**Kick-off: collaborative arm with a five-finger hand**

Research labs and trial kitchens want a robot that works beside people at a table and handles cups, fruit and hand tools made for human hands. We will build a six-axis collaborative arm with a five-finger hand, 600 a year.

**Arm**
- It carries 5 kg at the flange, hand included, with the load's centre up to 100 mm from the flange's centre.
- Reach is 919 mm from the shoulder's centre to the flange's centre.
- Every joint runs at 150°/s or more. The base, forearm and wrist joints turn at least 300° each way.
- It returns to a taught point within ±0.05 mm.
- It must feel a push at any joint and stay up when power fails. A trapped person must be freed without powering the motors.
- The arm is sealed to IP54 and works from 5 to 40 °C.

**Hand**
- The palm is at most 110 mm wide, and the hand at most 240 mm long from wrist to fingertip.
- Each fingertip presses with 12 N for short grips and senses contact. A pinch holds 0.5 kg continuously.

**Interfaces**
- The table takes M8 bolts on a 160 × 190 mm pattern. The mounting footprint stays within 240 × 240 mm.
- The flange follows ISO 9409-1-50-4-M6, since customers also own other tools. Those need 24 V, 0.8 A and one signal each way.
- A separate control box gives 48 V DC, 225 W in typical work. The hand's own supply, 24 V and 12 A, stands on the table behind the arm.
- Arm, hand and mounting together weigh under 25 kg, so that one person can set the robot down.

We are a small-series robot builder. We cut no gears and wind no motors, and fitters build each joint by hand at a bench. Tooling has to suit hundreds a year, not tens of thousands.

**Design reasoning**

**What the reach and the load ask of each joint**

I set the upper arm and the forearm at 400 mm each, with a 50 mm offset at the elbow. The wrist stands 136 mm aside, and the flange lies 103.5 mm beyond axis 5. Stretched out, with the wrist's offset square to the arm's plane, the reach is √((403.1 + 403.1 + 103.5)² + 136²) = 920 mm.

My mass budget gives the upper arm 1.9 kg, the elbow link 3.0, the forearm 2.9 and the wrist 1.7, drives included. The worst load comes with the arm level, the wrist's offset turned outward in the arm's plane and the load 100 mm beyond the flange. The shoulder then holds (5.2 + 5 × 1.04) kg m × 9.81 = 102 Nm. The same sum gives 50 Nm at the elbow. Axis 4 is the worst wrist joint: 5 kg at 0.27 m plus the wrist's own weight comes to about 16 Nm.

**Gearing that repeats and can be felt through**

A planetary gear with one arcminute of play would move the flange 0.27 mm at full reach, five times the allowance. So every joint gets a bought strain wave set of 100:1 with a frameless motor.

Motor current could stand in for a torque sensor, but at 80% gear efficiency a 100 Nm load hides 25 Nm of loss, or 27 N at the flange. Each joint therefore gets a real sensor. On the output side its wires would twist with the joint. I put it between the gear's fixed ring and the housing, where they stand still. In the large drive it is a 7075 tube of 68 mm bore and 1.2 mm wall. At 100 Nm the shear is 100,000 / (2π × 34.6² × 1.2) = 11 MPa, about 400 microstrain of shear, which foil gauges read well.

**Three drive sizes**

One size throughout would mean fewer parts. But the large drive's bought units weigh about 0.8 kg more than the small one's, and three of those toward the wrist add 18 Nm at the shoulder. That makes 120 Nm against the 112 Nm it can hold.

| Axes | Gear size | Motor | Rated / peak | Worst hold |
|---|---|---|---|---|
| 1, 2 | 25 | 1.4 Nm | 112 / 157 Nm | 102 Nm |
| 3 | 20 | 0.8 Nm | 64 / 82 Nm | 50 Nm |
| 4–6 | 17 | 0.25 Nm | 20 / 45 Nm | 16 Nm |

Ratings are motor torque × 100 × 0.8, which no gear's average limit undercuts. One crossed roller bearing carries each output, tilt included: 50 × 80 × 13 mm in the large drive. Spring-applied brakes hold 2.2, 0.85 and 0.4 Nm at the motor, so 220, 85 and 40 Nm at the joint before friction helps.

Two magnetic rings at the rear, one on the rotor and one on a tube fixed to the output, are read by one board. That tube also shields the wiring from the fast shaft.

**Links that open**

A fork at shoulder and elbow would support each joint on both sides, but it limits folding and traps the drive. I lay the upper arm 114 mm beside the shoulder and bolt it to the drives' outputs. Each drive then slides into its link as a finished unit.

Six links are sand-cast in A356. Die-casting tools don't suit 600 a year, and straight tube would need separate joint housings at each bend. Most walls are 4 mm. At the upper arm's closed 86 mm waist even 100 Nm gives only about 5 MPa, so strength doesn't set the wall there. Casting needs cored openings and 2 mm of stock on the seats, which are then bored.

Five moulded PC-ABS covers give access to screws and boards. Shoulder screws set the squeeze of their foam gaskets, and slotted holes let the plastic shrink and swell. The shoulder's cover opening interrupts the path of axis 1's torque, so the casting thickens inward at the opening's two corners.

The screws of output 4 would lie deep in the elbow tube. I bolt a short hub to that output on the bench and slide the tube over it. Eight radial M4 screws hold it, under a thin aluminium band.

**Wiring through six turning joints**

One harness runs from board to board through the hollow shafts: 5 mm thick to the elbow, then 3.5 mm, and 2.5 mm at the tool. In each joint it is tied to a bracket at both ends, so its cores twist along the tube and no pull reaches a plug. A fuse stands before each step down in core size.

The brakes have their own 48 V line. With the motor bridges dead, a held key can restore that line alone and let a chosen joint go. A shoulder let go at once would drop the arm, so the joint's board opens its brake only in short pulses, and a label at the key calls for a helper to bear the weight first. In a power cut a 20 Wh battery in the control box feeds the brakes, the drive boards that switch them and the key's own circuit. With 1 A for the brakes and 0.3 A for the boards, the arm draws at most 48 × 1.3 = 62 W, so the battery lasts a quarter of an hour. Pulses, label and battery aren't in the model yet: its control box keeps the boards alive for only a second after the mains go.

The hand's two main cables are 6 mm thick, and the wrist's lined tube is 5.4 mm inside. They go outside the arm under ties, with a thin stop line. This costs turning range whenever the hand is fitted.

**A hand that carries its own motors**

Tendons from motors in the forearm would keep the hand light, but they would have to pass the wrist joints and be undone at each tool change. I use twelve bought gearmotors: two for each finger, one more to spread the index, and three for the thumb.

From knuckle to fingertip is 56 + 42 = 98 mm, so the 1.5 Nm peak presses with 15 N. Continuously, 0.6 Nm gives 6 N a finger, and the thumb's 1.1 Nm over 110 mm gives 10 N. Two fingers against the thumb then carry 2 × 0.5 × 10 = 10 N at a friction of 0.5, twice the weight of 0.5 kg.

The gearmotors are the finger bones. Laser-cut 7075 cheeks and bent S355 forks join them on pressed hexagon pins. A milled 6 mm frame of 6061 carries the motors in the palm, between two moulded shells. Rubber pads give grip, and each tip is a bought tactile sensor. A milled angle holds the hand square to the flange.

**Building and repairing it**

Each drive is built, run in and calibrated on the bench. Drive 1 goes into the shoulder, the base goes on, and this column is bolted to the plate. Drive 2, upper arm, elbow, forearm, wrist and tool end follow, then the covers, the hand and its outer cables. Where the base, the tool flange, the elbow's hub and each drive meet their neighbours, bare metal alone would let water in. The fitter lays a thin bead of sealant there, inward of any screws that are open to the outside, and renews it after a repair. With a drive out of its link, motor, brake and gear can be reached from the rear once the board and both encoder rings are off. A plug in the wrist's skin lets a straight driver reach the screws of output 5.

**Check against the brief**

- *Load:* not shown yet. The shoulder is tightest, at 102 of 112 Nm, but the masses and the gear's 80% are estimates. Before release the masses must be confirmed and the motor's heat at 40 °C worked out. If the margin goes, axis 2 needs a stronger motor; its gear allows 140 Nm on average.
- *Reach:* met, 920 mm.
- *Speed:* rated 180°/s, at 3,000 motor rpm; to be tested under load.
- *Turning range:* met with other tools, ±360° on axes 1, 4, 5 and 6. Missed with the hand, because the outer cables lack slack for whole turns. Inside the arm they would need a wider, heavier drive at every joint, and the shoulder has only 10 Nm to spare. Does the buyer accept a narrower range with the hand?
- *Repeatability:* to be tested.
- *Feeling a push:* a sensor in every joint; the threshold is to be tested.
- *Staying up without power:* met on paper for the arm; the elbow is tightest, with 85 against 50 Nm. Missed in the hand, which has no brakes and may drop what it holds. Its gripping motors must give way to a type that holds unpowered but yields when the fingers are pulled open; size and weight have to be worked out.
- *Freeing a person:* the model has the key, but the brakes' pulses, the label and the battery must still be added; then to be tested. The test also sets the length of the pulses, which must be short enough for a helper to hold the arm at the shoulder's worst load.
- *IP54 and temperature:* to be tested, with the beads of sealant in the arm's metal joints. The hand is open round its fingers, so it isn't sealed.
- *Hand size:* met with the present motors: a palm 94 mm wide and 212 mm from wrist to fingertip. Their successors must keep within the brief's limits, and reach the force and pinch below.
- *Fingertip force:* met at peak, 15 N. Contact sensing is fitted in all five tips.
- *Pinch:* met on paper; friction is to be tested.
- *Table and footprint:* met, 184 × 214 mm on the given bolts.
- *Flange and tool port:* the flange is met, with four M6 on a 50 mm circle. The port has 24 V, one input and one output; its 0.8 A depends on the tool board's converter, which has still to be sized.
- *Power:* raising the level arm at 60°/s takes 102 × 1.05 / 0.8 = 134 W at the motor's shaft. The 225 W average is to be tested.
- *Mass:* met by budget, 20 kg.

The thinnest margin is an emergency stop from full speed. I estimate 200 Nm through the large gear, which bears 204 Nm repeatedly. That needs an early test. If it reads higher, axes 1 and 2 need weaker brakes, at the price of a longer stop.

The model that follows still has the hand's present motors, and doesn't call for the beads of sealant yet. I hold back its release until the turning range, the grip and the shoulder's load are settled, and the key and the emergency stop are tested.

design.py (build123d, millimetres) builds the pieces and their assembly, and ends with product, the parts list, where each made piece names the folder of its shop programs. Its other words: bodies: what moves as one, the first standing still; joins: how the copies of a body hold; joints: a tree, each at 0 in the pose drawn; couples: gears, screws, belts and cables; cables: drawn only; order: each copy with the way it comes from, and how far; show: about six seconds of the product at work; stands: false if it is held, hung or bolted down; mounted: what a wall, door or bench holds; yearly: how many are made in a year; spec: the ratings, loads, sizes and flows of such a product; drives: what moves each axis; tools: tool points with their payload. Part 1 of 4:

FILE: design.py
"""Six-axis torque-sensing collaborative arm (5 kg, 919 mm) with a five-finger hand of twelve drives."""

import math
from dataclasses import dataclass
from functools import cache

from build123d import *


# ---------------------------------------------------------------- axes and pose
SHOULDER_HEIGHT, UPPER_ARM, FOREARM, ELBOW_OFFSET, WRIST_OFFSET, FLANGE_REACH = 328, 400, 400, 50, 136, 103.5
POSE = (210, 29.5, -69, -124, 126, -112)
RANGES = ((-360, 360), (-160, 150), (-170, 140), (-360, 360), (-360, 360), (-360, 360))
BASE_ZERO = 270  # axis 1 reads zero with the arm pointing away from the base socket
RATIO, EFFICIENCY, AXIS_SPEED = 100, 0.8, 180
KNUCKLE_BEND, MIDDLE_BEND, THUMB_SWING = 3, 20, 71

# ---------------------------------------------------------------- fits and fasteners
# Screws in the drives are of class 12.9. Screws that clamp metal get a medium thread locker, but for the earth's; none comes near PC-ABS, which it cracks.
PITCH = {2: 0.4, 2.5: 0.45, 3: 0.5, 4: 0.7, 5: 0.8, 6: 1, 8: 1.25, 10: 0.75, 12: 1, 16: 1.5}  # from M10 on, the sockets' fine threads
CLEARANCE = {2: 2.4, 2.5: 2.9, 3: 3.4, 4: 4.5, 5: 5.5, 6: 6.6, 8: 9}
HEAD = {2: 3.8, 2.5: 4.5, 3: 5.5, 4: 7, 5: 8.5, 6: 10, 8: 13}
KEY = {2: 1.5, 2.5: 2, 3: 2.5, 4: 3, 5: 4, 6: 5, 8: 6}
SUNK_HEAD = 2.24  # ISO 10642 head, in thread diameters
CIRCLIPS = {25: (23.9, 1.2, 3, 4.4, 4, 4.2, 2), 17: (16.2, 1, 2.3, 3.8, 3.4, 3.3, 1.7)}  # DIN 471, by shaft: groove, thickness, width; the lugs' height, width, gap and holes
DRILL_POINT = 140
GEAR_PLAY, PILOT_PLAY, LINK_PLAY, BOND_GAP, LEAD_IN = 0.01, 0.03, 0.1, 0.05, 0.4
PRESS, SLIP = -0.02, 0.02  # on a reamed or bored hole
BEARING_FIT, SOFT_FIT, LIP_FIT = 0.01, 0.2, 0.6  # oversize of a ground k5 seat and of a soft sleeve; a seal lip's grip
BEARING_NIP = 0.04  # a clamped ring stands proud of its seat, which is faced to suit its measured width
INNER_NIP = 0.1  # the inner clamp ring's plug stands off the output flange until its screws spring it down
OUTER_NIP = 0.15  # the outer clamp ring's rim stands off the sensor until its screws spring it down
SEAM_GAP = 0.5  # between two links that turn on each other
BEND = 3.1  # a cable's radius at a corner, in diameters

# Lying board sockets with their plugs, mated: length, width, height
PLUGS = {"Harness plug": (18, 17, 5.7), "Wrist harness plug": (17, 10, 8), "Lead plug": (18, 12, 5.2), "Brake plug": (10, 6, 5), "Gauge plug": (6, 10, 3), "Finger plug": (10, 9, 5.5)}


# ---------------------------------------------------------------- joint drives
@dataclass(eq=False)
class Drive:
    """One size of joint drive. z = 0 is the face that it is bolted to; the output lies at -z, the motor at +z."""

    size: int
    gear_limit: float  # the gear's largest average torque, N m
    peak: float  # N m at the joint, set by the board's current limit
    gear: tuple  # circular spline: outside, width, pitch circle, spigot
    gear_screws: tuple  # circle, count, thread, length
    cup: tuple  # flexspline: length below the circular spline; boss diameter, thickness, bore
    cup_screws: tuple
    main_bearing: tuple  # bore, outside, width, rollers' circle
    body_d: float
    flange_d: float
    mount_screws: tuple
    output_d: float
    link_screws: tuple
    web: float  # wall of the driven link under its screws
    waist_wall: float  # the torque sensor's gauged tube
    motor: tuple  # outside, stack, end winding, stator bore, rotor bore, N m
    rotor_bearing: tuple  # number, bore, outside, width
    tube_d: float
    tube_bearing: tuple  # number, bore, outside, width
    inner_seal_d: float
    brake: tuple  # outside, length, bolt circle, N m
    encoder: tuple  # motor ring's seat and outside, output ring's outside
    board: tuple  # outside; radii to the end of the harness slot, and to the mouths of the inner and the outer harness plug
    plug: str
    harness_d: float  # the thickest section that passes through
    bridge: tuple  # of the harness bridge: its height over the board, and its tongue's slope
    lead_d: float  # the motor's three wires in their sleeve

    def __post_init__(self):
        self.rated = round(min(self.gear_limit, self.motor[5] * RATIO * EFFICIENCY))
        self.pilot_d = self.body_d + 1
        self.bearing_z = BEARING_FACE + self.main_bearing[2]
        self.clamp_z = self.bearing_z - round(0.3 * self.main_bearing[2])
        self.cup_z = self.bearing_z + CLAMP_T
        self.gear_z = self.cup_z + self.cup[0]
        self.nose_z = self.gear_z - SHAFT_NOSE
        self.shield_z = self.gear_z + self.gear[1]
        self.front_bearing_z = self.shield_z + SHIELD_RECESS + 1
        self.housing_z = self.shield_z + SHIELD_RIM
        self.stack_z = self.housing_z + SHIELD_SPIGOT + 1 + self.motor[2]
        self.wall_z = self.stack_z + self.motor[1] + self.motor[2] + 1
        self.brake_z = self.wall_z + HOUSING_END
        self.boss_z = self.wall_z + self.rotor_bearing[3] + SPRING_GAP + 1.2
        self.encoder_z = self.brake_z + self.brake[1]
        self.shaft_end = self.encoder_z + RING_SEAT
        self.tube_end = self.encoder_z + RING_TOP
        self.tube_bearing_z = self.encoder_z - self.tube_bearing[3]
        self.flat_z = self.encoder_z - DISC_HUB - DISC_FLOAT
        self.board_z = self.encoder_z + STANDOFF
        self.brake_seat = self.rotor_bearing[1] - 1
        self.journal = self.tube_bearing[1]
        self.tube_bore = self.journal - 2 * TUBE_WALL
        self.lead_r = min(self.motor[0] / 2 - 3.5, 29)
        self.gauge_turn = 180 - 180 / self.mount_screws[1]
        self.housing_screws = (self.body_d - 4.5, 6 if self.size > 17 else 3, 2.5, 8)
        self.brake_screws = (self.brake[2], 3, 2.5, 16)
        self.keeper_screws = (self.mount_screws[0], 2, 2.5, 6)
        self.retainer_screws = (self.rotor_bearing[2] + 6, 3, 2, 6)


FLANGE_T, CLAMP_T, BEARING_FACE, CLAMP_FACE, OUTPUT_Z, RECESS_Z, TUBE_Z = 4, 3, -3, -10, -13, -10.7, -9
SENSOR_COLLAR, SENSOR_FLANGE, GEAR_SPIGOTS = 3.5, 8, (2.5, 1.5)
SHIELD_RECESS, SHIELD_SEAT, SHIELD_RIM, SHIELD_SPIGOT, RETAINER_T, RETAINER_RIM = 2.3, 2.9, 7, 1.5, 1, 5.5
HOUSING_FLANGE, HOUSING_WALL, HOUSING_END, SPRING_GAP = 3, 1.8, 5, 0.5
SHAFT_NOSE, SHAFT_FLAT, SHAFT_SHOULDER, DISC_HUB, TUBE_WALL, LINER_WALL, SEAL_W = 3.5, 0.7, 2.5, 7, 1, 0.3, 3
DISC_FLOAT, TRACK_MARGIN = 0.8, 3  # free length of the shaft's flat before the brake's disc, and of the tube's track beside the inner seal
STANDOFF, STANDOFF_THREAD, BOARD_T, LEAD_HOLE, LEAD_D, NOTCH = 10, 4.2, 1.6, 4, 1.5, 3.5
BRAKE_TURN, STANDOFF_TURN, HOUSING_TURN = 30, 90, 15  # where each ring of screws begins
MOTOR_LEAD_TURN, BRAKE_LEAD_TURN, GAUGE_PLUG_TURN = -50, 40, 140
RING_FOOT, RING_SEAT, RING_TOP = 0.5, 3.5, 7.5  # behind the brake: the hubs of both encoder rings, the shaft's end, and the rings' face
RING_TRACKS, RING_GAP, READ_GAP = 4, 2, 0.4  # width of a ring's two magnet tracks; the gap between the rings, and that to their read heads
MOUNT_PIN, OUTPUT_PIN, PIN_L, RING_SCREW_L = 2.5, 3, 8, 5
LEAD_WAY = (20, 1.5)  # groove in a link's seat for the torque sensor's lead: diameter, depth
BRACKET_T, BRIDGE_W, BRIDGE_KNEE, ANCHOR_TIE = 1, 6, 7, 2.5  # the harness's brackets: sheet; the bridge's arms, and their knee behind its bend; from the anchor's foot to its tie
TIE_TONGUE, HARNESS_TIE, HARNESS_TIE_HEAD = (5, 3, 2.8, 1.5), (2.5, 1), (3.6, 5, 4.7)  # a tongue's width, its waist's width and length, and its end; a tie's strap and head

# A stop from full speed with 5 kg puts 200 N m through the large gear and 82 through the medium one; they bear 204 and 107 repeatedly.
LARGE = Drive(25, 140, 157, gear=(85, 10, 63.5, 68), gear_screws=(75, 12, 4, 20), cup=(21.8, 40, 5, 20), cup_screws=(30, 8, 6, 20),
              main_bearing=(50, 80, 13, 64.3), body_d=85, flange_d=97.5, mount_screws=(92, 12, 3, 16), output_d=63, link_screws=(55, 12, 4, 16),
              web=8, waist_wall=1.2, motor=(70, 20, 5, 51, 40, 1.4), rotor_bearing=(6805, 25, 37, 7), tube_d=14, tube_bearing=(6701, 12, 18, 4), inner_seal_d=20,
              brake=(62, 16, 49, 2.2), encoder=(21, 35, 22), board=(66, 12, 13.5, 25), plug="Harness plug", harness_d=5, bridge=(6, 30), lead_d=3.5)
MEDIUM = Drive(20, 64, 82, gear=(70, 7.5, 50.8, 55), gear_screws=(62, 12, 3, 16), cup=(21.3, 32, 4, 16), cup_screws=(24, 8, 5, 16),
               main_bearing=(40, 65, 10, 52.3), body_d=75, flange_d=87.5, mount_screws=(82, 8, 3, 16), output_d=51, link_screws=(45, 12, 3, 12),
               web=6, waist_wall=1, motor=(60, 16, 4.5, 43, 33, 0.8), rotor_bearing=(6805, 25, 37, 7), tube_d=14, tube_bearing=(6701, 12, 18, 4), inner_seal_d=20,
               brake=(56, 16, 49, 0.85), encoder=(21, 35, 22), board=(66, 12, 13.5, 25), plug="Harness plug", harness_d=5, bridge=(6, 30), lead_d=3.5)
SMALL = Drive(17, 51, 45, gear=(60, 6.5, 43.2, 47.5), gear_screws=(54, 12, 3, 16), cup=(21.4, 27, 3.5, 13), cup_screws=(19.5, 8, 4, 16),
              main_bearing=(30, 55, 10, 42.3), body_d=63, flange_d=74, mount_screws=(69.2, 8, 2.5, 12), output_d=41, link_screws=(35, 8, 3, 12),
              web=5, waist_wall=1, motor=(50, 8, 4, 35, 26, 0.25), rotor_bearing=(6803, 17, 26, 5), tube_d=10, tube_bearing=("MR128", 8, 12, 3.5), inner_seal_d=14,
              brake=(44, 14, 37, 0.4), encoder=(14, 30, 18), board=(54, 8, 10, 22), plug="Wrist harness plug", harness_d=3.5, bridge=(10, 45), lead_d=2.5)
DRIVES = (LARGE, LARGE, MEDIUM, SMALL, SMALL, SMALL)
BOARDS = ("Drive board 66", "Drive board 66", "Fused drive board 66", "Drive board 54", "Drive board 54", "Fused drive board 54")
HARNESS_D = (5, 5, 5, 3.5, 3.5, 2.5)  # in each drive's cable tube

# ---------------------------------------------------------------- links
PLATE_W, PLATE_D, PLATE_T, PLATE_BACK = 184, 214, 20, 15
TABLE_BOLTS = (160, 190)  # M8, into the table's slots
FOOT_D, FOOT_H, FOOT_ROOM, BASE_H, NECK_D = 160, 30, 148, 104, 101
BASE_FLARE = ((152, 33), (133, 41), (120, 54), (109, 76), (NECK_D, BASE_H))  # diameter, height
BASE_SCREWS, BASE_SEAT, FLUTE_D = (136, 4, 8, 20), 7, 18
BASE_PIN, BASE_PINS = (6, 12), ((72, 0), (-70, 0))  # unequal, so that the foot goes on one way only
BASE_SOCKET_Z, BASE_SOCKET_FACE, EARTH_AT = 15, 77, (0, 36)
WALL, COVER_WALL, COVER_GAP, GASKET_T = 4, 2.2, 0.7, 1
CAST_STOCK, CORE_PRINT, SEAT_L = 2, 25, 13

# A limb's skin runs over a row of balls: offset, distance along the link, diameter.
SHOULDER_BALLS = ((0, -240, 102), (0, -190, 99.5), (0, -120, 98), (1, -60, 105), (3, 0, 114))
UPPER_ARM_BALLS = ((0, 0, 116), (-3, 70, 103), (-4, 170, 92), (0, 270, 86), (17, 345, 88), (ELBOW_OFFSET, UPPER_ARM, 99))
ELBOW_BALLS = ((0, 0, 106), (-28, 55, 96), (-46, 120, 88), (-ELBOW_OFFSET, 190, 84), (-ELBOW_OFFSET, 215, 84))
FOREARM_BALLS = ((0, -210, 84), (0, -170, 83), (1, -115, 78), (6, -62, 77), (20, -8, 80))
UPPER_ARM_Y = -114
SHOULDER_SEAM, ELBOW_SEAM, FOREARM_SEAM, WRIST_SEAM, TOOL_SEAM = 59, 58, 205, 75, 57
SHOULDER_HUB_D, ELBOW_HUB_D, FOREARM_D, WRIST_HUB_D, TOOL_D = 104, 93, 84, 82, 78
NOSE = 18  # drives 2 and 3 reach this far into the upper arm
FOREARM_HEAD = ((80, -105), (WRIST_HUB_D, -WRIST_SEAM), (86, -35), (88, 0), (82, 35), (70, 57), (42, 73), (0, 78))
WRIST_BARREL = ((70, -85), (80, -45), (85, 0), (82, 35), (74, 75))
WRIST_END, WRIST_RIM_D, WRIST_CAP_D, WRIST_CAP_H = -69, 54, 73, 7
WRIST_CAP_SCREWS = (63, 3, 2.5, 10)
WRIST_CAP_SPIGOT, WRIST_CAP_SEAL = 5, (51, 1.5)
HATCH_D, HATCH_WINDOW, HATCH_Y = 46, 42, 33.5  # lets a straight driver reach the screws of output 5
PRY_NOTCH = (5, 1.2, 1.5)  # under the plug's rim: width, height, depth
BAND_W, BAND_T, BAND_TURN, BAND_SCREW_TURN, BAND_GAP = 13.5, 0.8, 80, 15, 1
HUB_D, HUB_POCKET, HUB_SCREWS = 70, 44, 8
HUB_END = OUTPUT_Z - SEAM_GAP - BAND_W
HUB_SCREW_Z = HUB_END + BAND_W / 2

SHOULDER_PLANE = Plane((0, 0, 0), (0, 1, 0), (0, 0, 1))
UPPER_ARM_PLANE = Plane((0, UPPER_ARM_Y, 0), (1, 0, 0), (0, 0, 1))
FOREARM_PLANE = Plane((0, 0, 0), (0, 1, 0), (0, 0, 1))


def heading(degrees):
    """A direction in a link's XZ plane, from +z toward +x."""
    return Vector(math.sin(math.radians(degrees)), 0, math.cos(math.radians(degrees)))


# Each drive's mounting face, in the link that houses it and in the link that its output is bolted to.
SEATS = (Plane((0, 0, BASE_H - SHOULDER_HEIGHT), (0, 1, 0), (0, 0, 1)),
         Plane((0, -SHOULDER_SEAM - NOSE, 0), (0, 0, -1), (0, 1, 0)),
         Plane((0, -ELBOW_SEAM - NOSE, 0), heading(-30), (0, 1, 0)),
         Plane((0, 0, FOREARM_SEAM - FOREARM - OUTPUT_Z), (1, 1, 0), (0, 0, 1)),
         Plane((0, WRIST_SEAM, 0), (0, 0, -1), (0, -1, 0)),
         Plane((0, 0, TOOL_SEAM), (0, -1, 0), (0, 0, -1)))
OUTPUTS = (Plane((0, 0, BASE_H), (1, 0, 0), (0, 0, 1)),
           SEATS[1],
           Plane((ELBOW_OFFSET, -ELBOW_SEAM - NOSE, UPPER_ARM), (0, 0, -1), (0, 1, 0)),
           Plane((-ELBOW_OFFSET, 0, FOREARM_SEAM - OUTPUT_Z), (1, 0, 0), (0, 0, 1)).rotated((0, 0, BAND_TURN)),
           Plane((0, WRIST_SEAM - WRIST_OFFSET, 0), (0, 0, -1), (0, -1, 0)),
           Plane((0, 0, TOOL_SEAM - FLANGE_REACH), (1, 0, 0), (0, 0, -1)))


@dataclass(eq=False)
class Cover:
    """The part of a link's skin that lies above plane and short of x = end. Screws: x, y, and the way that the scallop opens."""

    plane: Plane
    end: float
    screws: tuple


# A cover's screws seat on their steel shoulders, at 0.5 N m. This sets the gasket's squeeze, and the plastic bears only the foam's push.
COVER_SEAT, COVER_SHANK, COVER_THREAD, COVER_HEAD, COVER_NECK = 6, 4, 7, (7, 3), (2.2, 1.5)
COVER_SLOT, COVER_STRAIN = (4.2, 4.6), 0.004  # a screw's hole, along and across; by shrinkage and 30 K a cover's length strays by this share
SCALLOP, SCALLOP_WALL, COVER_BOSS, END_DRAFT = 9, 1.8, 13, 12
END_GAP = COVER_GAP * math.tan(math.radians(45 - END_DRAFT / 2))  # along the seat, for an even gasket
SHOULDER_COVER = Cover(Plane((0, 12, 0), (0, 0, -1), (0, 1, 0)), 85, tuple((x, s * y, s * a) for x, y, a in ((-31, 40, 128), (12, 50, 90), (50, 47, 90)) for s in (1, -1)))
CORNER_PAD = (37, 24, 16, 20)  # inside each corner of the shoulder's opening: its face from the middle, that face's diameter, its depth and its slope
CORNER_PADS = [SHOULDER_COVER.plane.location * Pos(SHOULDER_COVER.end, side * CORNER_PAD[0]) * Rot(-90 * side, 0, 0) for side in (1, -1)]
ELBOW_COVER = Cover(Plane((0, 8, 0), heading(-20), (0, 1, 0)), 72, ((60, 34, 82), (60, -48, -90), (-18, 43, 113), (-18, -43, -113)))
FOREARM_COVER = Cover(Plane((0, -4, 0), (0, 0, -1), (0, -1, 0)), 76, ((-38, 0, 180), (11, 37, 73), (11, -37, -73)))
LOWER_CAP = Cover(Plane((0, UPPER_ARM_Y - 20, 0), (0, 0, 1), (0, -1, 0)), 212,
                  ((-47, 0, 180), (30, 45, 85), (30, -45, -85), (115, 43, 88), (115, -35, -86), (200, 38, 88), (200, -31, -88)))
LOWER_WINDOW = 48  # beyond this the upper arm is closed under its cap
UPPER_CAP = Cover(Plane((ELBOW_OFFSET, UPPER_ARM_Y - 16, UPPER_ARM), heading(-146), (0, -1, 0)), 40, ((-40, 0, 180), (24, 38, 85), (24, -38, -85)))
TAB_X, TAB_TOP, TAB_T, TAB_W = 72, 23, 5, 12  # lug under the forearm cover's tail screw
TAIL_SEAT, TAIL_WELL, WASHER = 2, 7.6, (3.2, 7, 0.5)  # that screw bears on a washer, at 0.2 N m

# Tool end. The face is ISO 9409-1-50-4-M6.
TOOL_SCREWS, TOOL_RIM_D, TOOL_RECESS_D, TOOL_PIN = (50, 4, 6, 10), 63, 31.5, 6
TOOL_FLANGE_D, TOOL_FLANGE_T, TOOL_ROOM_D, TOOL_COLLAR = 69, 11, 46, 17
TOOL_FLANGE_SCREWS, TOOL_FLANGE_TURN = (54, 8, 3, 12), 22.5
TOOL_FLAT, TOOL_PORT_Z, TOOL_PORTS = 32.5, -21, (-45, 135)  # flats for the tool socket and the teach button
TOOL_BOARD_D, TOOL_BOARD_POSTS, TOOL_POST_TURN, TOOL_STANDOFF, TOOL_SPIGOT = 42, (35, 2, 2), 157.5, 6, 2
ADAPTER_T, ADAPTER_W, HAND_BASE, HAND_OFF_FLANGE, ADAPTER_H, ADAPTER_GRIP = 10, 64, 44, 35, 54, 4
ADAPTER_SPIGOT_D = TOOL_RECESS_D - 0.08  # its play takes up the error in the dowel's place
HAND_ASIDE = -13

# ---------------------------------------------------------------- hand: x toward the thumb, y out of the back, z along the fingers
FINGERS = (("index", 29.5, 108), ("middle", 4, 108), ("ring", -17, 105), ("little", -38, 102))
FINGER_Y, LINK_L, SPREAD_ARM, CARRIER_GAP, INDEX_RELIEF = -4, 56, 18, 2, 0.8
THUMB_X, THUMB_Z, THUMB_ARM, THUMB_RECESS = 12, 28, 40, 4.25
FINGER_W, THUMB_W = 15, 23  # over the gearmotor
TIP_L = {FINGER_W: 42, THUMB_W: 54}
# Width, length behind the output, rated and peak N m, degrees a second: 15 N at a finger's tip, 25 N at the thumb's. The swing has a finger's motor and a further gear stage.
SERVOS = {"Finger": (FINGER_W, 44, 0.6, 1.5, 300), "Thumb": (THUMB_W, 44, 1.1, 2.6, 300), "Swing": (FINGER_W, 50, 1.1, 2.6, 160)}
SERVO_R, SERVO_RELIEF, SERVO_HUB = 8, 0.4, 10
HEX, PIN_FACE, PIN_SHORT, PIN_SCREW = 6, 5.5, 0.15, (2.5, 4, 8, 0.6)  # a joint's pin; its screws' thread, length, head and height
HEX_PIN, HEX_HOLE, PIN_CORNERS = HEX + 0.02, HEX - 0.02, 6.8  # the pin's ground flats, the links' broached holes, and the pin's turned corners
RIBBON, RIBBON_OUT, RIBBON_IN, RIBBON_TIP, RIBBON_SOCKET = (6, 1), 1, 13, 17, 1  # cores and thickness; its sockets beyond a joint's axis, and their depth
SERVO_SIDE_HOLES, SERVO_BACK_HOLES, SERVO_PEGS, SERVO_INLET = (15, 39), (9, 30, 41), (20, 36), LINK_L - RIBBON_IN  # behind the output
SERVO_SOCKET, MOTOR_PLUG, PLUG_WINDOW = (6.4, 1.2), (7, 2.6, 2), (9, 8)  # a socket's mouth, its plug's body, and the frame's window for it
CHEEK_T, CHEEK_R, LINK_ROOT, CARRIER_T = 2, 7.5, 12, 4
PAD_H, PAD_WALL, SHELL_L = 3.5, 1.2, 28
FORK_SCREW_X, NAIL_Z, NAIL_Y = 3, (20, 36), 5
WRIST_BLOCK = (66, 44, 22)
WRIST_BLOCK_Y, PALM_ROOT, TONGUE = 3, 16, (55, 5)
FRAME_Y, FRAME_T, PALM_H, BACK_H, SHELL_WALL, PALM_R = 4, 6, 25, 18.5, 1.8, 10
SHELL_DRAFT = 3  # the halves of the mould shut on each other at this angle in the shells' notches
PALM_CORNERS = ((-33, PALM_ROOT), (35, PALM_ROOT), (44.5, 50), (44.5, 87), (-49.5, 81), (-49.5, 50))
BACK_CORNERS = ((-33, PALM_ROOT), (35, PALM_ROOT), (44.5, 50), (44.5, 105), (-49.5, 100), (-49.5, 50))
PALM_PAD_CORNERS, PALM_PAD_R, PALM_PAD_T = ((-27, 26), (-10, 26), (-10, 46), (34, 46), (34, 77), (-39, 72), (-39, 50)), 4, 1.5
PALM_SCREWS, BACK_SCREWS = ((-24, 26), (-31, 36), (-13, 34), (34.5, 53)), ((-15, 25), (33, 44), (-38, 88))
HAND_BOARD, HAND_BOARD_AT, HAND_POSTS = (65, 29), (-4.5, 47), ((-34, 41), (-12.5, 40), (24, 44), (1, 57))
TONGUE_SCREWS, HAND_SCREWS, HAND_PINS, HAND_SOCKET = (-20, 0, 20), (48, 28), ((-10, -11), (-10, 17)), (10, 3.5)
HAND_SOCKET_M, HAND_LEAD_D, HAND_SUPPLY_D, HAND_STANDOFF = 12, 2, 4, 8
STANDOFFS = {"Drive standoff": (STANDOFF, 3), "Standoff": (HAND_STANDOFF, 3), "Short standoff": (TOOL_STANDOFF, 3)}  # length, stud
STANDOFFS |= {f"Bridge post {j.board[0]}": (j.bridge[0], 5) for j in DRIVES}

# ---------------------------------------------------------------- outer cables
CABLE_D, STOP_CABLE_D, TIE_W, TIE_T, STRAP_W, TAPE_W, SLEEVE_W = 6, 4, 3.6, 1.2, 18, 15, 11
STRAP_LAP, TIE_LINK_TURN = (78, 100), 55  # where the strap's free end lies, and how far it laps; between two heads over the cables
BUNDLE_D, BUNDLE_LIFT = 2 * CABLE_D + 0.4, CABLE_D / 2 + 0.6  # round all three; their middle above a limb


# ================================================================ features
FLIP = Rot(180, 0, 0)
ON_FLOOR = (Align.CENTER, Align.CENTER, Align.MIN)


def section(*corners):
    """Half the section of a turned piece, from corners (diameter, z) or (diameter, z, chamfer)."""
    spots, points = [Vector(c[0] / 2, c[1]) for c in corners], []
    for k, (corner, spot) in enumerate(zip(corners, spots)):
        neighbours = (spots[k - 1], spots[(k + 1) % len(spots)])
        points += [spot + (n - spot).normalized() * corner[2] for n in neighbours] if len(corner) > 2 else [spot]
    with BuildSketch(Plane.XZ) as half:
        Polygon(*points, align=None)
    return half.sketch


def turned(*corners):
    with BuildPart() as solid:
        revolve(section(*corners), Axis.Z)
    return solid.part


def sleeve(bore, outside, start, end):
    return turned((bore, start), (outside, start), (outside, end), (bore, end))


def drill_point(d):
    return d / 2 / math.tan(math.radians(DRILL_POINT / 2))


def drilled(d, depth):
    """A hole down from z = 0 that ends in the drill's point."""
    return turned((0, 0), (d, 0), (d, -depth), (0, -depth - drill_point(d)))


def tapped(m, depth):
    """A blind thread down from z = 0, drilled two pitches deeper."""
    core, deep = m - PITCH[m], depth + 2 * PITCH[m]
    return turned((0, 0), (m, 0), (m, -depth), (core, -depth), (core, -deep), (0, -deep - drill_point(core)))


def counterbored(m, grip, above):
    """Room for a cap screw whose head bears on z = 0."""
    return turned((0, above), (HEAD[m] + 0.5, above), (HEAD[m] + 0.5, 0), (CLEARANCE[m], 0), (CLEARANCE[m], -grip), (0, -grip))


def countersunk(m, grip, above=0.0):
    head = SUNK_HEAD * m + 2 * above
    return turned((0, above), (head, above), (CLEARANCE[m], above - (head - CLEARANCE[m]) / 2), (CLEARANCE[m], -grip), (0, -grip))


def circle_of(screws, z, start=0.0, facing=Location()):
    """The places of a ring of screws (circle, count, ...)."""
    return [Rot(0, 0, start + 360 * k / screws[1]) * Pos(screws[0] / 2, 0, z) * facing for k in range(screws[1])]


def between(screws, z, turn=0.0):
    """The dowel's place, midway between two screws of a ring."""
    return circle_of(screws, z, turn + 180 / screws[1])[0]


def radial(turn, r, z):
    """A place at radius r whose z axis points outward."""
    return Rot(0, 0, turn) * Pos(r, 0, z) * Rot(0, 90, 0)


def cut(tool, places=(Location(),)):
    add([place * tool for place in places], mode=Mode.SUBTRACT)


def spine(balls, wall=0.0):
    """The curve through a limb's balls: x and z are a ball's centre, y its radius."""
    return Edge.make_spline([Vector(x, d / 2 - wall, z) for x, z, d in balls])


def girth(curve, t, polar=None):
    """Where the skin touches the ball at t: the angle from the limb's direction, the circle's plane and its radius."""
    ball, slope = curve.position_at(t), curve.tangent_at(t)
    way = Vector(slope.X, 0, slope.Z)
    polar = math.acos(-slope.Y / way.length) if polar is None else polar
    centre = Vector(ball.X, 0, ball.Z) + way.normalized() * ball.Y * math.cos(polar)
    return polar, Plane(centre, (0, 1, 0), way), ball.Y * math.sin(polar)


def limb(balls, plane, wall=0.0, seam=0.0):
    """One smooth loft over a row of balls, round at both ends; with a wall, the room inside it."""
    curve, dome, tip = spine(balls, wall), 6, 0.04
    steps = round(curve.length / 17)
    rings = [girth(curve, k / steps) for k in range(steps + 1)]
    first, last = rings[0][0], rings[-1][0]
    rings = [girth(curve, 0, first + (math.pi - tip - first) * k / dome) for k in range(dome, 0, -1)] + rings
    rings += [girth(curve, 1, last + (tip - last) * k / dome) for k in range(1, dome + 1)]
    hoops = [[(plane.location * at.location * p).position for p in circle_of((2 * r, 16), 0, seam)] for _, at, r in rings]
    return Solid.make_loft([Wire(Edge.make_spline(hoop, periodic=True, parameters=list(range(17)))) for hoop in hoops])


def barrel(rows, wall=0.0):
    """A body of revolution through rows (diameter, z); a last diameter of 0 closes it with a dome."""
    domed = rows[-1][0] == 0
    line = Edge.make_spline([Vector(d / 2, z) for d, z in rows], [Vector(0, 1), Vector(-1, 0)] if domed else None)
    if wall:
        inner = [line.position_at(k / 16) + line.tangent_at(k / 16).rotate(Axis.Z, 90) * wall for k in range(17)]
        line = Edge.make_spline(inner, [line.tangent_at(0), line.tangent_at(1)])
    start, end = line.position_at(0), line.position_at(1)
    with BuildPart() as solid:
        with BuildSketch(Plane.XZ):
            with BuildLine():
                add(line)
                Polyline(start, (0, start.Y), *([] if domed else [(0, end.Y)]), end)
            make_face()
        revolve(axis=Axis.Z)
    return solid.part


def blend(body, branch, radius):
    """Two bodies joined, with a fillet all round the crotch."""
    with BuildPart() as joined:
        add(body)
        add(branch)
        shells = (body.shell(), branch.shell())
        crotch = [e for e in joined.edges() if all(s.distance_to(e.position_at(0.4)) < 0.01 for s in shells)]
        fillet(crotch, radius)
    return joined.part


def hub(root_d, seam_d, length):
    """A joint's barrel, from a limb's middle to its seam and on past it."""
    return turned((0, 0), (root_d, 0), (root_d + 1.5 * (seam_d - root_d), 1.5 * length), (0, 1.5 * length))


# ================================================================ standard parts
def make_cap_screw(m, length):
    """ISO 4762."""
    with BuildPart() as screw:
        revolve(section((0, -length), (m, -length, 0.12 * m), (m, 0), (HEAD[m], 0), (HEAD[m], m, 0.1 * m), (0, m)), Axis.Z)
        with BuildSketch(Plane.XY.offset(m)):
            RegularPolygon(KEY[m] / 2, 6, major_radius=False)
        extrude(amount=-0.55 * m, mode=Mode.SUBTRACT)
    return screw.part


def make_sunk_screw(m, length):
    """ISO 10642."""
    with BuildPart() as screw:
        revolve(section((0, -length), (m, -length, 0.1 * m), (m, (1 - SUNK_HEAD) * m / 2), (SUNK_HEAD * m, 0), (0, 0)), Axis.Z)
        with BuildSketch():
            RegularPolygon(0.32 * m, 6, major_radius=False)
        extrude(amount=-0.44 * m, mode=Mode.SUBTRACT)
    return screw.part


def make_pan_screw(d, length, point=0.12):
    """ISO 7045."""
    with BuildPart() as screw:
        revolve(section((0, -length), (max(d - 2 * point * d, 0.2 * d), -length), (d, point * d - length), (d, 0), (d + 2, 0), (d + 2, 0.82 * d, 0.3 * d), (0, 0.82 * d)), Axis.Z)
        with BuildSketch(Plane.XY.offset(0.82 * d)):
            Rectangle(d, 0.2 * d)
            Rectangle(0.2 * d, d)
        extrude(amount=-0.45 * d, mode=Mode.SUBTRACT)
    return screw.part


def make_tapping_screw(d, length):
    return make_pan_screw(d, length, 0.8)


def make_set_screw(m, length):
    """ISO 4026."""
    with BuildPart() as screw:
        revolve(section((0, -length), (m, -length, 0.12 * m), (m, 0), (0, 0)), Axis.Z)
        with BuildSketch():
            RegularPolygon(0.225 * m, 6, major_radius=False)
        extrude(amount=-0.6 * m, mode=Mode.SUBTRACT)
    return screw.part


def make_wafer_screw():
    m, length, head, height = PIN_SCREW
    with BuildPart() as screw:
        revolve(section((0, -length), (m, -length, 0.12 * m), (m, 0), (head, 0), (head, height, height / 3), (0, height)), Axis.Z)
        with BuildSketch(Plane.XY.offset(height)):
            RegularPolygon(0.26 * m, 6, major_radius=False)
        extrude(amount=-0.6 * m, mode=Mode.SUBTRACT)
    return screw.part


def make_cover_screw():
    """Shoulder screw M3; its shoulder seats on z = 0."""
    (head, height), (neck, undercut) = COVER_HEAD, COVER_NECK
    with BuildPart() as screw:
        revolve(section((0, -COVER_THREAD), (3, -COVER_THREAD, 0.3), (3, -undercut), (neck, -undercut), (neck, 0), (COVER_SHANK, 0), (COVER_SHANK, COVER_SEAT),
                        (head, COVER_SEAT), (head, COVER_SEAT + height, 0.3), (0, COVER_SEAT + height)), Axis.Z)
        with BuildSketch(Plane.XY.offset(COVER_SEAT + height)):
            RegularPolygon(1, 6, major_radius=False)
        extrude(amount=-height / 2, mode=Mode.SUBTRACT)
    return screw.part


def make_dowel(d, length):
    """ISO 2338."""
    return turned((0, 0), (d, 0, 0.1 * d), (d, length, 0.1 * d), (0, length))


def make_washer():
    """ISO 7089."""
    return sleeve(*WASHER[:2], 0, WASHER[2])


def make_circlip(shaft):
    """DIN 471, sprung into its groove."""
    groove, thickness, width, lug, wide, gap, hole = CIRCLIPS[shaft]
    inner, across, downward = groove / 2, (gap + wide) / 2, (Align.CENTER, Align.MAX)
    with BuildPart() as clip:
        with BuildSketch() as flat:
            with Locations((0, 0.2 * width)):
                Circle(inner + 0.8 * width)
            with Locations((-across, -0.6 * inner), (across, -0.6 * inner)):
                Rectangle(wide, inner + lug, align=downward)
            Circle(inner + lug, mode=Mode.INTERSECT)
            Circle(inner, mode=Mode.SUBTRACT)
            Rectangle(gap, inner + 2 * lug, align=downward, mode=Mode.SUBTRACT)
            fillet(flat.vertices(), 0.15 * width)
            down = math.sqrt((inner + lug - hole) ** 2 - across**2)
            with Locations((-across, -down), (across, -down)):
                Circle(hole / 2, mode=Mode.SUBTRACT)
        extrude(amount=thickness)
    return clip.part


def make_standoff(length, stud):
    """M2 male-female spacer, 4 across flats."""
    with BuildPart() as post:
        with BuildSketch():
            RegularPolygon(2, 6, major_radius=False, rotation=30)
        extrude(amount=length)
        add(sleeve(0, 2, -stud, 0))
        cut(sleeve(0, 2, length - STANDOFF_THREAD, length))
    return post.part


def make_socket(m):
    """Round panel socket that screws into a fine thread; its flange bears on z = 0."""
    with BuildPart() as socket:
        with BuildSketch():
            RegularPolygon(m / 2 + 1.5, 6, major_radius=False)
        extrude(amount=2)
        add(turned((0, -7), (m, -7, LEAD_IN), (m, 0.5 * m, LEAD_IN), (0.75 * m, 0.5 * m), (0.75 * m, 0), (0.6 * m, 0), (0.6 * m, 0.4 * m), (0, 0.4 * m)))
        cut(sleeve(0, 0.1 * m, 2, m), circle_of((0.36 * m, 6), 0))
    return socket.part


def make_teach_button():
    return turned((0, -7), (10, -7, LEAD_IN), (10, 0), (13, 0), (13, 1.5, 0.8), (8, 1.5), (8, 2.2, LEAD_IN), (0, 2.2))


def make_board_plug(name):
    """A lying board socket with its keyed plug, whose mouth is at the origin and faces +x."""
    length, width, height = PLUGS[name]
    with BuildPart() as plug:
        with Locations((-length, 0, 0)):
            Box(0.6 * length, width, height, align=(Align.MIN, Align.CENTER, Align.MIN))
        chamfer(plug.edges().filter_by(Axis.Z).group_by(Axis.X)[0], 1)
        with Locations((0, 0, height / 2)):
            Box(0.4 * length, width - 0.8, height - 0.6, align=(Align.MAX, Align.CENTER, Align.CENTER))
    return plug.part


def make_earth_tag():
    with BuildPart() as tag:
        with BuildSketch():
            Circle(4)
            Rectangle(4, 12, align=(Align.CENTER, Align.MIN))
            Circle(2.15, mode=Mode.SUBTRACT)
        extrude(amount=0.8)
    return tag.part


# ================================================================ joint drive: made pieces, most built in the drive's frame
def make_torque_sensor(j):
    """Seats the main bearing (H7) and holds the circular spline on a thin gauged tube, so that all of the joint's torque twists that tube."""
    seat, bore = j.main_bearing[1], j.gear[3]
    waist, collar, flange = bore + 2 * j.waist_wall, j.bearing_z + SENSOR_COLLAR, j.gear_z - SENSOR_FLANGE
    with BuildPart() as sensor:
        revolve(section((seat, -FLANGE_T, LEAD_IN), (j.flange_d, -FLANGE_T), (j.flange_d, 0), (j.pilot_d - LINK_PLAY, 0), (j.pilot_d - LINK_PLAY, collar - LEAD_IN),
                        (j.pilot_d - LINK_PLAY - 2 * LEAD_IN, collar), (waist, collar), (waist, flange), (j.gear[0], flange), (j.gear[0], j.gear_z, LEAD_IN),
                        (bore, j.gear_z, LEAD_IN), (bore, j.bearing_z), (seat, j.bearing_z)), Axis.Z)
        cut(sleeve(0, CLEARANCE[j.mount_screws[2]], -FLANGE_T, 0), circle_of(j.mount_screws, 0))
        cut(sleeve(0, MOUNT_PIN + SLIP, -FLANGE_T, 0), [between(j.mount_screws, 0, 90)])
        cut(sleeve(0, j.keeper_screws[2], -FLANGE_T, 0), circle_of(j.keeper_screws, 0, 180 / j.mount_screws[1]))
        cut(sleeve(0, j.gear_screws[2], -SENSOR_FLANGE, 0), circle_of(j.gear_screws, j.gear_z))
    return sensor.part


def make_outer_clamp_ring(j):
    """Its spigot enters the bearing's seat, and the drive's mounting screws clamp the split outer ring shut through it. It carries the output seal."""
    seal, bore, spigot, hub = j.output_d + 8, j.output_d + 4, j.main_bearing[1] - PILOT_PLAY, j.mount_screws[0] - HEAD[j.mount_screws[2]] - 0.7
    front, back = -FLANGE_T - CLAMP_T, -FLANGE_T - OUTER_NIP
    with BuildPart() as ring:
        revolve(section((seal, CLAMP_FACE, LEAD_IN), (hub, CLAMP_FACE, LEAD_IN), (hub, front), (j.flange_d, front, LEAD_IN), (j.flange_d, back), (spigot, back),
                        (spigot, BEARING_FACE, 0.2), (bore, BEARING_FACE), (bore, CLAMP_FACE + SEAL_W), (seal, CLAMP_FACE + SEAL_W)), Axis.Z)
        cut(sleeve(0, CLEARANCE[j.mount_screws[2]], front, 0), circle_of(j.mount_screws, 0))
        cut(sleeve(0, CLEARANCE[j.keeper_screws[2]], front, 0), circle_of(j.keeper_screws, 0, 180 / j.mount_screws[1]))
    return ring.part


def make_output_flange(j, stock=0.0):
    """The seal's track, the bearing's k5 seat, the flexspline's pilot and the cable tube's socket are ground together; stock is what they have on them before that.
    The socket is relieved inside the thin pilot, which the tube's press would swell."""
    seat, track, edge = j.main_bearing[0] + BEARING_FIT + stock, j.output_d - LINK_PLAY + stock, LEAD_IN + stock / 2
    pilot, back, top = j.cup[3] - GEAR_PLAY + stock, j.clamp_z - INNER_NIP, j.cup_z + j.cup[2] - 0.5
    screw_tip, socket, relief = j.cup_z + j.cup[2] - j.cup_screws[3], j.tube_d + PRESS - stock, j.tube_d + 0.2
    with BuildPart() as flange:
        revolve(section((j.journal, OUTPUT_Z, 1.5), (track, OUTPUT_Z, edge), (track, BEARING_FACE, edge), (seat, BEARING_FACE),
                        (seat, back, edge), (pilot, back), (pilot, top, edge), (relief, top, 0.2), (relief, j.clamp_z + 1), (socket, j.clamp_z),
                        (socket, TUBE_Z), (j.journal, TUBE_Z)), Axis.Z)
        cut(sleeve(0, j.link_screws[2], OUTPUT_Z, BEARING_FACE), circle_of(j.link_screws, 0))
        cut(drilled(OUTPUT_PIN + PRESS, PIN_L / 2 + 1), [between(j.link_screws, OUTPUT_Z) * FLIP])
        cut(tapped(j.cup_screws[2], j.clamp_z - screw_tip + 1.5), circle_of(j.cup_screws, back))
    return flange.part


def make_inner_clamp_ring(j):
    """A thick plug in the main bearing's bore, with a short collar on its inner ring. The flexspline's screws draw it down."""
    bore, plug, outside, collar = j.cup[3] + PILOT_PLAY, j.main_bearing[0] - BOND_GAP, j.main_bearing[0] + 6, j.cup_z - 0.3
    with BuildPart() as ring:
        revolve(section((bore, j.clamp_z, LEAD_IN), (plug, j.clamp_z, LEAD_IN), (plug, j.bearing_z), (outside, j.bearing_z), (outside, collar), (j.cup[1], collar),
                        (j.cup[1], j.cup_z), (bore, j.cup_z)), Axis.Z)
        cut(sleeve(0, CLEARANCE[j.cup_screws[2]], j.clamp_z, j.cup_z), circle_of(j.cup_screws, 0))
    return ring.part


def make_cable_tube(j, stock=0.0):
    """Guards the harness from the rotor and brings the output's angle to the encoder ring. Its front is pressed into the output flange, and its g5 journal slides in a ball bearing
    in the rotor. The inner seal's track is hardened, and the whole outside is ground in one holding."""
    outside, journal, step, lead = j.tube_d + stock, j.journal - BEARING_FIT + stock, j.nose_z + SEAL_W + TRACK_MARGIN, 0.3 + stock / 2
    with BuildPart() as tube:
        revolve(section((j.tube_bore, TUBE_Z, 0.3), (outside, TUBE_Z, lead), (outside, step), (journal, step + SEAL_W), (journal, j.tube_end, lead), (j.tube_bore, j.tube_end, 0.1)), Axis.Z)
    return tube.part


def make_motor_shield(j):
    """Closes the gear and clamps the circular spline. The front rotor bearing lies in it (H7) between a shoulder and the retainer, and takes the cam's thrust both ways."""
    _, _, seat, width = j.rotor_bearing
    face, floor, mouth, top = j.housing_z + SHIELD_SPIGOT, j.shield_z + SHIELD_RECESS, j.front_bearing_z + BEARING_NIP, j.front_bearing_z + width
    recess = j.retainer_screws[0] + RETAINER_RIM + 0.5
    with BuildPart() as shield:
        revolve(section((j.gear[3], j.shield_z, 0.2), (j.body_d, j.shield_z, LEAD_IN), (j.body_d, j.housing_z), (j.motor[0], j.housing_z), (j.motor[0], face, LEAD_IN),
                        (seat + 3.4, face), (seat + 3.4, top + 1), (seat - 3, top + 1), (seat - 3, top), (seat, top), (seat, mouth, LEAD_IN),
                        (recess, mouth), (recess, floor), (j.gear[3], floor)), Axis.Z)
        cut(counterbored(j.gear_screws[2], SHIELD_SEAT, SHIELD_RIM), circle_of(j.gear_screws, j.shield_z + SHIELD_SEAT))
        cut(sleeve(0, j.housing_screws[2], -SHIELD_RIM, 0), circle_of(j.housing_screws, j.housing_z, HOUSING_TURN))
        cut(sleeve(0, j.retainer_screws[2], mouth, face), circle_of(j.retainer_screws, 0))
    return shield.part


def make_bearing_retainer(j):
    with BuildPart() as ring:
        with BuildSketch():
            Circle((j.retainer_screws[0] + RETAINER_RIM) / 2)
            Circle((j.rotor_bearing[2] - 2.5) / 2, mode=Mode.SUBTRACT)
            with PolarLocations(j.retainer_screws[0] / 2, j.retainer_screws[1]):
                Circle(CLEARANCE[j.retainer_screws[2]] / 2, mode=Mode.SUBTRACT)
        extrude(amount=RETAINER_T)
    return ring.part


def make_rotor_shaft(j, stock=0.0):
    """Hollow, with the inner seal in its nose and the cable tube's bearing (M5) in its tail. Front bearing and wave generator are pressed on between a shoulder and a circlip.
    One flat drives the wave generator, the other the brake's disc, which floats on it. The seats are ground."""
    _, journal, _, width = j.rotor_bearing
    groove, clip, *_ = CIRCLIPS[journal]
    bore, socket = (j.tube_d + j.tube_bearing[2]) / 2, j.tube_bearing[2] - BEARING_FIT - stock
    magnets, shoulder, seat, lead = j.motor[4] - BOND_GAP, journal + SHAFT_SHOULDER, journal + BEARING_FIT + stock, 0.3 + stock / 2
    start, collar, rear = j.stack_z - 2, j.stack_z + j.motor[1] + 2, j.wall_z + width
    with BuildPart() as shaft:
        revolve(section((bore, j.nose_z + SEAL_W), (j.inner_seal_d, j.nose_z + SEAL_W), (j.inner_seal_d, j.nose_z, 0.3), (seat, j.nose_z, lead), (seat, j.front_bearing_z + width),
                        (shoulder, j.front_bearing_z + width), (shoulder, start), (magnets, start, LEAD_IN), (magnets, collar), (j.motor[4] + 3, collar), (j.motor[4] + 3, collar + 1.5),
                        (shoulder, collar + 1.5), (shoulder, j.wall_z), (seat, j.wall_z), (seat, rear, lead), (j.brake_seat, rear), (j.brake_seat, j.encoder_z, 0.3),
                        (j.encoder[0], j.encoder_z), (j.encoder[0], j.shaft_end, 0.3), (socket, j.shaft_end, lead), (socket, j.tube_bearing_z), (bore, j.tube_bearing_z)), Axis.Z)
        cut(sleeve(groove, shoulder, j.gear_z - clip, j.gear_z + 0.1))
        for d, z0, z1 in ((journal, j.nose_z, j.front_bearing_z), (j.brake_seat, j.flat_z, j.shaft_end)):
            with Locations((d / 2 - SHAFT_FLAT, 0, z0)):
                Box(2, d, z1 - z0, align=(Align.MIN, Align.CENTER, Align.MIN), mode=Mode.SUBTRACT)
    return shaft.part


def make_motor_housing(j):
    """The stator is bonded in against a shoulder; the end wall carries the rear bearing and the brake."""
    _, _, seat, width = j.rotor_bearing
    bore, outside, stack_end, lip = j.motor[0] + BOND_GAP, j.motor[0] + 2 * HOUSING_WALL, j.stack_z + j.motor[1], j.wall_z + width + SPRING_GAP
    with BuildPart() as housing:
        revolve(section((bore, j.housing_z, LEAD_IN), (j.body_d, j.housing_z), (j.body_d, j.housing_z + HOUSING_FLANGE), (outside, j.housing_z + HOUSING_FLANGE), (outside, j.brake_z, 1),
                        (seat + 4, j.brake_z), (seat + 4, j.boss_z, LEAD_IN), (seat - 6, j.boss_z), (seat - 6, lip), (seat + SLIP, lip), (seat + SLIP, j.wall_z, LEAD_IN),
                        (j.motor[0] - 2, j.wall_z), (j.motor[0] - 2, stack_end), (bore, stack_end)), Axis.Z)
        cut(sleeve(0, CLEARANCE[j.housing_screws[2]], 0, HOUSING_FLANGE), circle_of(j.housing_screws, j.housing_z, HOUSING_TURN))
        cut(sleeve(0, j.brake_screws[2], -HOUSING_END, 0), circle_of(j.brake_screws, j.brake_z, BRAKE_TURN))
        cut(sleeve(0, LEAD_HOLE, -HOUSING_END, 0), [Rot(0, 0, MOTOR_LEAD_TURN) * Pos(j.lead_r, 0, j.brake_z)])
    return housing.part


def make_drive_board(j):
    """Three-phase bridge, brake switch, bridge amplifier, turn counter and the readers of both encoder rings. The leads come up through open notches."""
    bore = j.tube_bore + 1
    with BuildPart() as board:
        with BuildSketch():
            Circle(j.board[0] / 2)
            with Locations(((bore / 2 - j.board[1]) / 2, 0)):
                SlotOverall(bore / 2 + j.board[1], bore, mode=Mode.SUBTRACT)
            with PolarLocations(j.brake[2] / 2, 3, STANDOFF_TURN):
                Circle(1.1, mode=Mode.SUBTRACT)
            for turn, d in ((MOTOR_LEAD_TURN, j.lead_d), (BRAKE_LEAD_TURN, LEAD_D)):
                with PolarLocations(j.board[0] / 2, 1, turn):
                    SlotCenterToCenter(2 * NOTCH + 1, d + 2, mode=Mode.SUBTRACT)
                with Locations(lead_notch(j, turn) - (d, 0)):
                    SlotCenterToCenter(2 * d, d + 1, mode=Mode.SUBTRACT)
        extrude(amount=BOARD_T)
    return board.part


def lead_notch(j, turn):
    """Where a lead rises past a drive's board."""
    return Vector(j.board[0] / 2 - NOTCH, 0).rotate(Axis.Z, turn)


def board_plugs(j):
    """The plugs on the open side of a drive's board: harness in and out, motor, brake, torque sensor."""
    return [(j.plug, Pos(-j.board[2], 0)), (j.plug, Pos(j.board[3], 0)),
            ("Lead plug", Pos(lead_notch(j, MOTOR_LEAD_TURN)) * Pos(-BEND * j.lead_d, 0)),
            ("Brake plug", Pos(lead_notch(j, BRAKE_LEAD_TURN)) * Pos(-BEND * LEAD_D - 1, 0)),
            ("Gauge plug", Rot(0, 0, GAUGE_PLUG_TURN) * Pos(j.board[0] / 2 - 1.5, 0))]

def tie_tongue(slope, reach):
    """A bracket's tongue, bent down by slope from the sheet that lies on z = 0 at -x. Its inner faces meet in the y axis, and its waist for the tie lies reach beyond."""
    width, waist, length, end = TIE_TONGUE
    with BuildPart() as tongue:
        with BuildSketch(Plane.XZ):
            with BuildLine():
                FilletPolyline((-BRIDGE_KNEE, 0), (0, 0), Vector(reach + length / 2 + end, 0).rotate(Axis.Z, -slope), radius=BRACKET_T)
                offset(amount=BRACKET_T, side=Side.LEFT)
            make_face()
        extrude(amount=width / 2, both=True)
        with Locations(Rot(0, slope, 0) * Pos(reach, 0, BRACKET_T / 2)), GridLocations(0, width, 1, 2):
            Box(length, width - waist, 2 * BRACKET_T, mode=Mode.SUBTRACT)
    return tongue.part


def harness_bend(j):
    """The outside of the harness's bend from the cable tube into the inner plug: the place of its centre, from the board's top, and its radius."""
    return Pos(-j.board[2], 0, PLUGS[j.plug][2] / 2 - BEND * j.harness_d), (BEND + 0.5) * j.harness_d


def bridge_tie(j):
    """Where the bridge's tongue touches that bend: z runs along the harness, and x into the tongue."""
    centre, radius = harness_bend(j)
    return centre * Rot(0, j.bridge[1] - 90, 0) * Pos(radius, 0)


def bridge_tongue(j):
    """The x of the bridge's bend, and the tongue's reach from there to the tie."""
    (height, slope), tie = j.bridge, bridge_tie(j).position
    reach = (height - tie.Z) / math.sin(math.radians(slope))
    return tie.X - reach * math.cos(math.radians(slope)), reach


def make_harness_bridge(j):
    """Spans the inner plug on two of the board's posts. The harness is tied to its tongue, so that the joint's twist ends here and not in the plug."""
    bend, reach = bridge_tongue(j)
    knee, posts = Vector(bend - BRIDGE_KNEE, 0), [post.position for post in circle_of(j.brake_screws, 0, STANDOFF_TURN)[:2]]
    with BuildPart() as bridge:
        with BuildSketch():
            for post in posts:
                SlotCenterPoint((knee + post) / 2, post, BRIDGE_W)
            with Locations(*posts):
                Circle(CLEARANCE[2] / 2, mode=Mode.SUBTRACT)
        extrude(amount=BRACKET_T)
        add(Pos(bend, 0) * tie_tongue(j.bridge[1], reach))
    return bridge.part


def anchor_bend(j):
    return -j.harness_d / 2 - BRACKET_T


def make_harness_anchor(j):
    """Lies behind the driven link's web, under two of the output's screws. Its tongue stands in the web's cable hole, and the harness is tied to it before it is screwed down."""
    circle, count, m, _ = j.link_screws
    screw = Vector(-circle / 2, 0).rotate(Axis.Z, -180 / count)
    with BuildPart() as anchor:
        with BuildSketch(), Locations((screw.X, 0)):
            SlotCenterToCenter(2 * screw.Y, HEAD[m] + 1, rotation=90)
            Rectangle(anchor_bend(j) - BRACKET_T - screw.X, TIE_TONGUE[0], align=(Align.MIN, Align.CENTER))
            with GridLocations(0, 2 * screw.Y, 1, 2):
                Circle(CLEARANCE[m] / 2, mode=Mode.SUBTRACT)
        extrude(amount=BRACKET_T)
        add(Pos(anchor_bend(j), 0) * tie_tongue(90, ANCHOR_TIE))
    return anchor.part


# ================================================================ joint drive: bought units
def make_main_bearing_outer(j):
    _, outside, width, pitch = j.main_bearing
    mid, vee = j.bearing_z - width / 2, 0.26 * width
    return turned((pitch + 0.5, BEARING_FACE), (outside, BEARING_FACE, 0.5), (outside, j.bearing_z, 0.5), (pitch + 0.5, j.bearing_z), (pitch + 0.5, mid + vee), (pitch + 0.5 + 2 * vee, mid), (pitch + 0.5, mid - vee))


def make_main_bearing_inner(j):
    """The row of crossed rollers is drawn as one ridge on this ring."""
    bore, _, width, pitch = j.main_bearing
    mid, vee = j.bearing_z - width / 2, 0.26 * width
    return turned((bore, BEARING_FACE, 0.5), (pitch - 0.5, BEARING_FACE), (pitch - 0.5, mid - vee), (pitch, mid - vee), (pitch + 2 * vee, mid), (pitch, mid + vee), (pitch - 0.5, mid + vee),
                  (pitch - 0.5, j.bearing_z), (bore, j.bearing_z, 0.5))


def make_lip_seal(track, seat):
    """Its back lies on z = 0, and its lip points toward the grease."""
    lip, rim, span = track - LIP_FIT, seat + SOFT_FIT, seat - track
    return turned((rim, 0), (rim, SEAL_W), (rim - span / 4, SEAL_W), (rim - span / 4, 1), (lip + span / 3 + 1, 1), (lip, 2.4), (lip, 1.6), (lip + span / 3, 0))


def make_output_seal(j):
    return make_lip_seal(j.output_d - LINK_PLAY, j.output_d + 8)


def make_inner_seal(j):
    return make_lip_seal(j.tube_d, j.inner_seal_d)


def make_circular_spline(j):
    """The fine teeth are drawn as smooth faces."""
    outside, width, pitch, spigot = j.gear
    spigot, front, back = spigot - GEAR_PLAY, j.gear_z - GEAR_SPIGOTS[0], j.shield_z + GEAR_SPIGOTS[1]
    with BuildPart() as ring:
        revolve(section((pitch + 0.1, front), (spigot, front, 0.2), (spigot, j.gear_z), (outside, j.gear_z, 0.5), (outside, j.shield_z, 0.5),
                        (spigot, j.shield_z), (spigot, back, 0.2), (pitch + 0.1, back)), Axis.Z)
        cut(sleeve(0, j.gear_screws[2] + 0.5, 0, width), circle_of(j.gear_screws, j.gear_z))
    return ring.part


def make_flexspline(j):
    _, boss, thick, bore = j.cup
    teeth, z = j.gear[2] - 0.4, j.cup_z
    with BuildPart() as cup:
        revolve(section((bore, z, LEAD_IN), (boss, z), (boss, z + 0.4), (teeth - 0.6, z + 0.4, 2), (teeth - 0.6, j.gear_z - 1), (teeth, j.gear_z), (teeth, j.shield_z),
                        (teeth - 2, j.shield_z), (teeth - 2, z + 1.1, 1.6), (boss, z + 1.1), (boss, z + thick), (bore, z + thick)), Axis.Z)
        cut(sleeve(0, j.cup_screws[2] + 0.5, 0, thick), circle_of(j.cup_screws, z))
    return cup.part


def flatted_bore(d, play):
    with BuildSketch() as bore:
        Circle((d + play) / 2)
        with Locations(((d + play) / 2 - SHAFT_FLAT, 0)):
            Rectangle(2, d, align=(Align.MIN, Align.CENTER), mode=Mode.SUBTRACT)
    return bore.sketch


def make_wave_generator(j):
    """Hollow cam in its thin ball bearing, with a hub that abuts the rotor's bearing; the ellipse, a few tenths, isn't drawn."""
    pitch, top, hub = j.gear[2], j.shield_z, j.rotor_bearing[1] + SHAFT_SHOULDER
    with BuildPart() as cam:
        revolve(section((0, j.gear_z), (pitch - 2.8, j.gear_z, LEAD_IN), (pitch - 2.8, top), (0.88 * pitch, top), (0.88 * pitch, top - 2), (0.74 * pitch, top - 2), (0.74 * pitch, top),
                        (hub, top), (hub, j.front_bearing_z), (0, j.front_bearing_z)), Axis.Z)
        extrude(flatted_bore(j.rotor_bearing[1], 0), j.front_bearing_z, mode=Mode.SUBTRACT)
    return cam.part


def make_o_ring(bore, cord):
    with BuildPart() as ring:
        Torus((bore + cord) / 2, cord / 2)
    return ring.part


def make_gear_o_ring(j):
    """Squeezed a fifth between circular spline and shield. The spline's other face is closed with a liquid sealant."""
    return make_o_ring(j.gear[3] - 3, 1)


def make_stator(j):
    outside, stack, _, bore, _, _ = j.motor
    with BuildPart() as stator:
        with BuildSketch(Plane.XY.offset(j.stack_z)):
            Circle(outside / 2)
            Circle(bore / 2, mode=Mode.SUBTRACT)
            with PolarLocations(bore / 2, 18):
                Rectangle(2.4, 1.2, mode=Mode.SUBTRACT)
        extrude(amount=stack)
    return stator.part


def make_end_winding(j):
    outside, _, tall, bore, _, _ = j.motor
    with BuildPart() as coils:
        revolve(section((bore + 2.6, 0), (outside - 4, 0), (outside - 4, tall, 1), (bore + 2.6, tall, 1)), Axis.Z)
        with BuildSketch(Plane.XY.offset(tall)):
            with PolarLocations((outside + bore) / 4, 18, 10):
                Rectangle(outside - bore, 0.8)
        extrude(amount=-tall / 2, mode=Mode.SUBTRACT)
    return coils.part


def make_magnet_rotor(j):
    _, stack, _, gap, bore, _ = j.motor
    with BuildPart() as rotor:
        with BuildSketch(Plane.XY.offset(j.stack_z - 2)):
            Circle(gap / 2 - 0.6)
            Circle(bore / 2, mode=Mode.SUBTRACT)
            with PolarLocations(gap / 2 - 0.6, 20):
                Rectangle(4, 0.5, mode=Mode.SUBTRACT)
        extrude(amount=stack + 4)
    return rotor.part


def make_ball_bearing_inner(bearing):
    _, bore, outside, width = bearing
    land, groove = bore + 0.32 * (outside - bore), 0.1 * (outside - bore)
    return turned((bore, 0), (land, 0), (land, width / 2 - 1), (land - groove, width / 2), (land, width / 2 + 1), (land, width), (bore, width))


def make_ball_bearing_outer(bearing):
    """With its seals; the balls are drawn as one ridge."""
    _, bore, outside, width = bearing
    seal, race, ridge = bore + 0.32 * (outside - bore) + 0.1, bore + 0.68 * (outside - bore), bore + 0.22 * (outside - bore)
    return turned((race, 0), (outside, 0, 0.3), (outside, width, 0.3), (race, width), (race, width - 0.3), (seal, width - 0.3),
                  (seal, width / 2 + 1), (ridge, width / 2), (seal, width / 2 - 1), (seal, 0.3), (race, 0.3))


def make_wave_spring(j):
    """1.5 high when free; drawn as a flat ring of its fitted height."""
    return sleeve(j.rotor_bearing[2] - 4.4, j.rotor_bearing[2] - 0.6, 0, SPRING_GAP)


def make_brake_body(j):
    """Coil, springs, armature and end plate. z = 0 is its mounting face; the notch lets the motor's leads by."""
    outside, length, _, _ = j.brake
    pilot, bore, disc, recess = j.rotor_bearing[2] + 4 + BOND_GAP, j.brake_seat + 6, j.brake[2] - 6.5, j.boss_z - j.brake_z + 0.3
    with BuildPart() as brake:
        revolve(section((pilot, 0, LEAD_IN), (outside, 0, LEAD_IN), (outside, length, LEAD_IN), (bore, length), (bore, length - 2), (disc, length - 2), (disc, length - 4),
                        (bore, length - 4), (bore, recess), (pilot, recess)), Axis.Z)
        cut(counterbored(j.brake_screws[2], length, length), circle_of(j.brake_screws, j.brake_screws[3] - HOUSING_END + 0.5, BRAKE_TURN))
        cut(sleeve(0, 2, -4, 0), circle_of(j.brake_screws, length, STANDOFF_TURN))
        with PolarLocations(j.lead_r - 2.5, 1, MOTOR_LEAD_TURN):
            Box(8, 6, length, align=(Align.MIN, Align.CENTER, Align.MIN), mode=Mode.SUBTRACT)
    return brake.part


def make_brake_disc(j):
    length, boss, disc = j.brake[1], j.brake_seat + 5, j.brake[2] - 7.5
    with BuildPart() as lining:
        revolve(section((0, length - DISC_HUB), (boss, length - DISC_HUB), (boss, length - 3.9), (disc, length - 3.9), (disc, length - 2.1), (0, length - 2.1)), Axis.Z)
        extrude(flatted_bore(j.brake_seat, PILOT_PLAY), length, mode=Mode.SUBTRACT)
    return lining.part
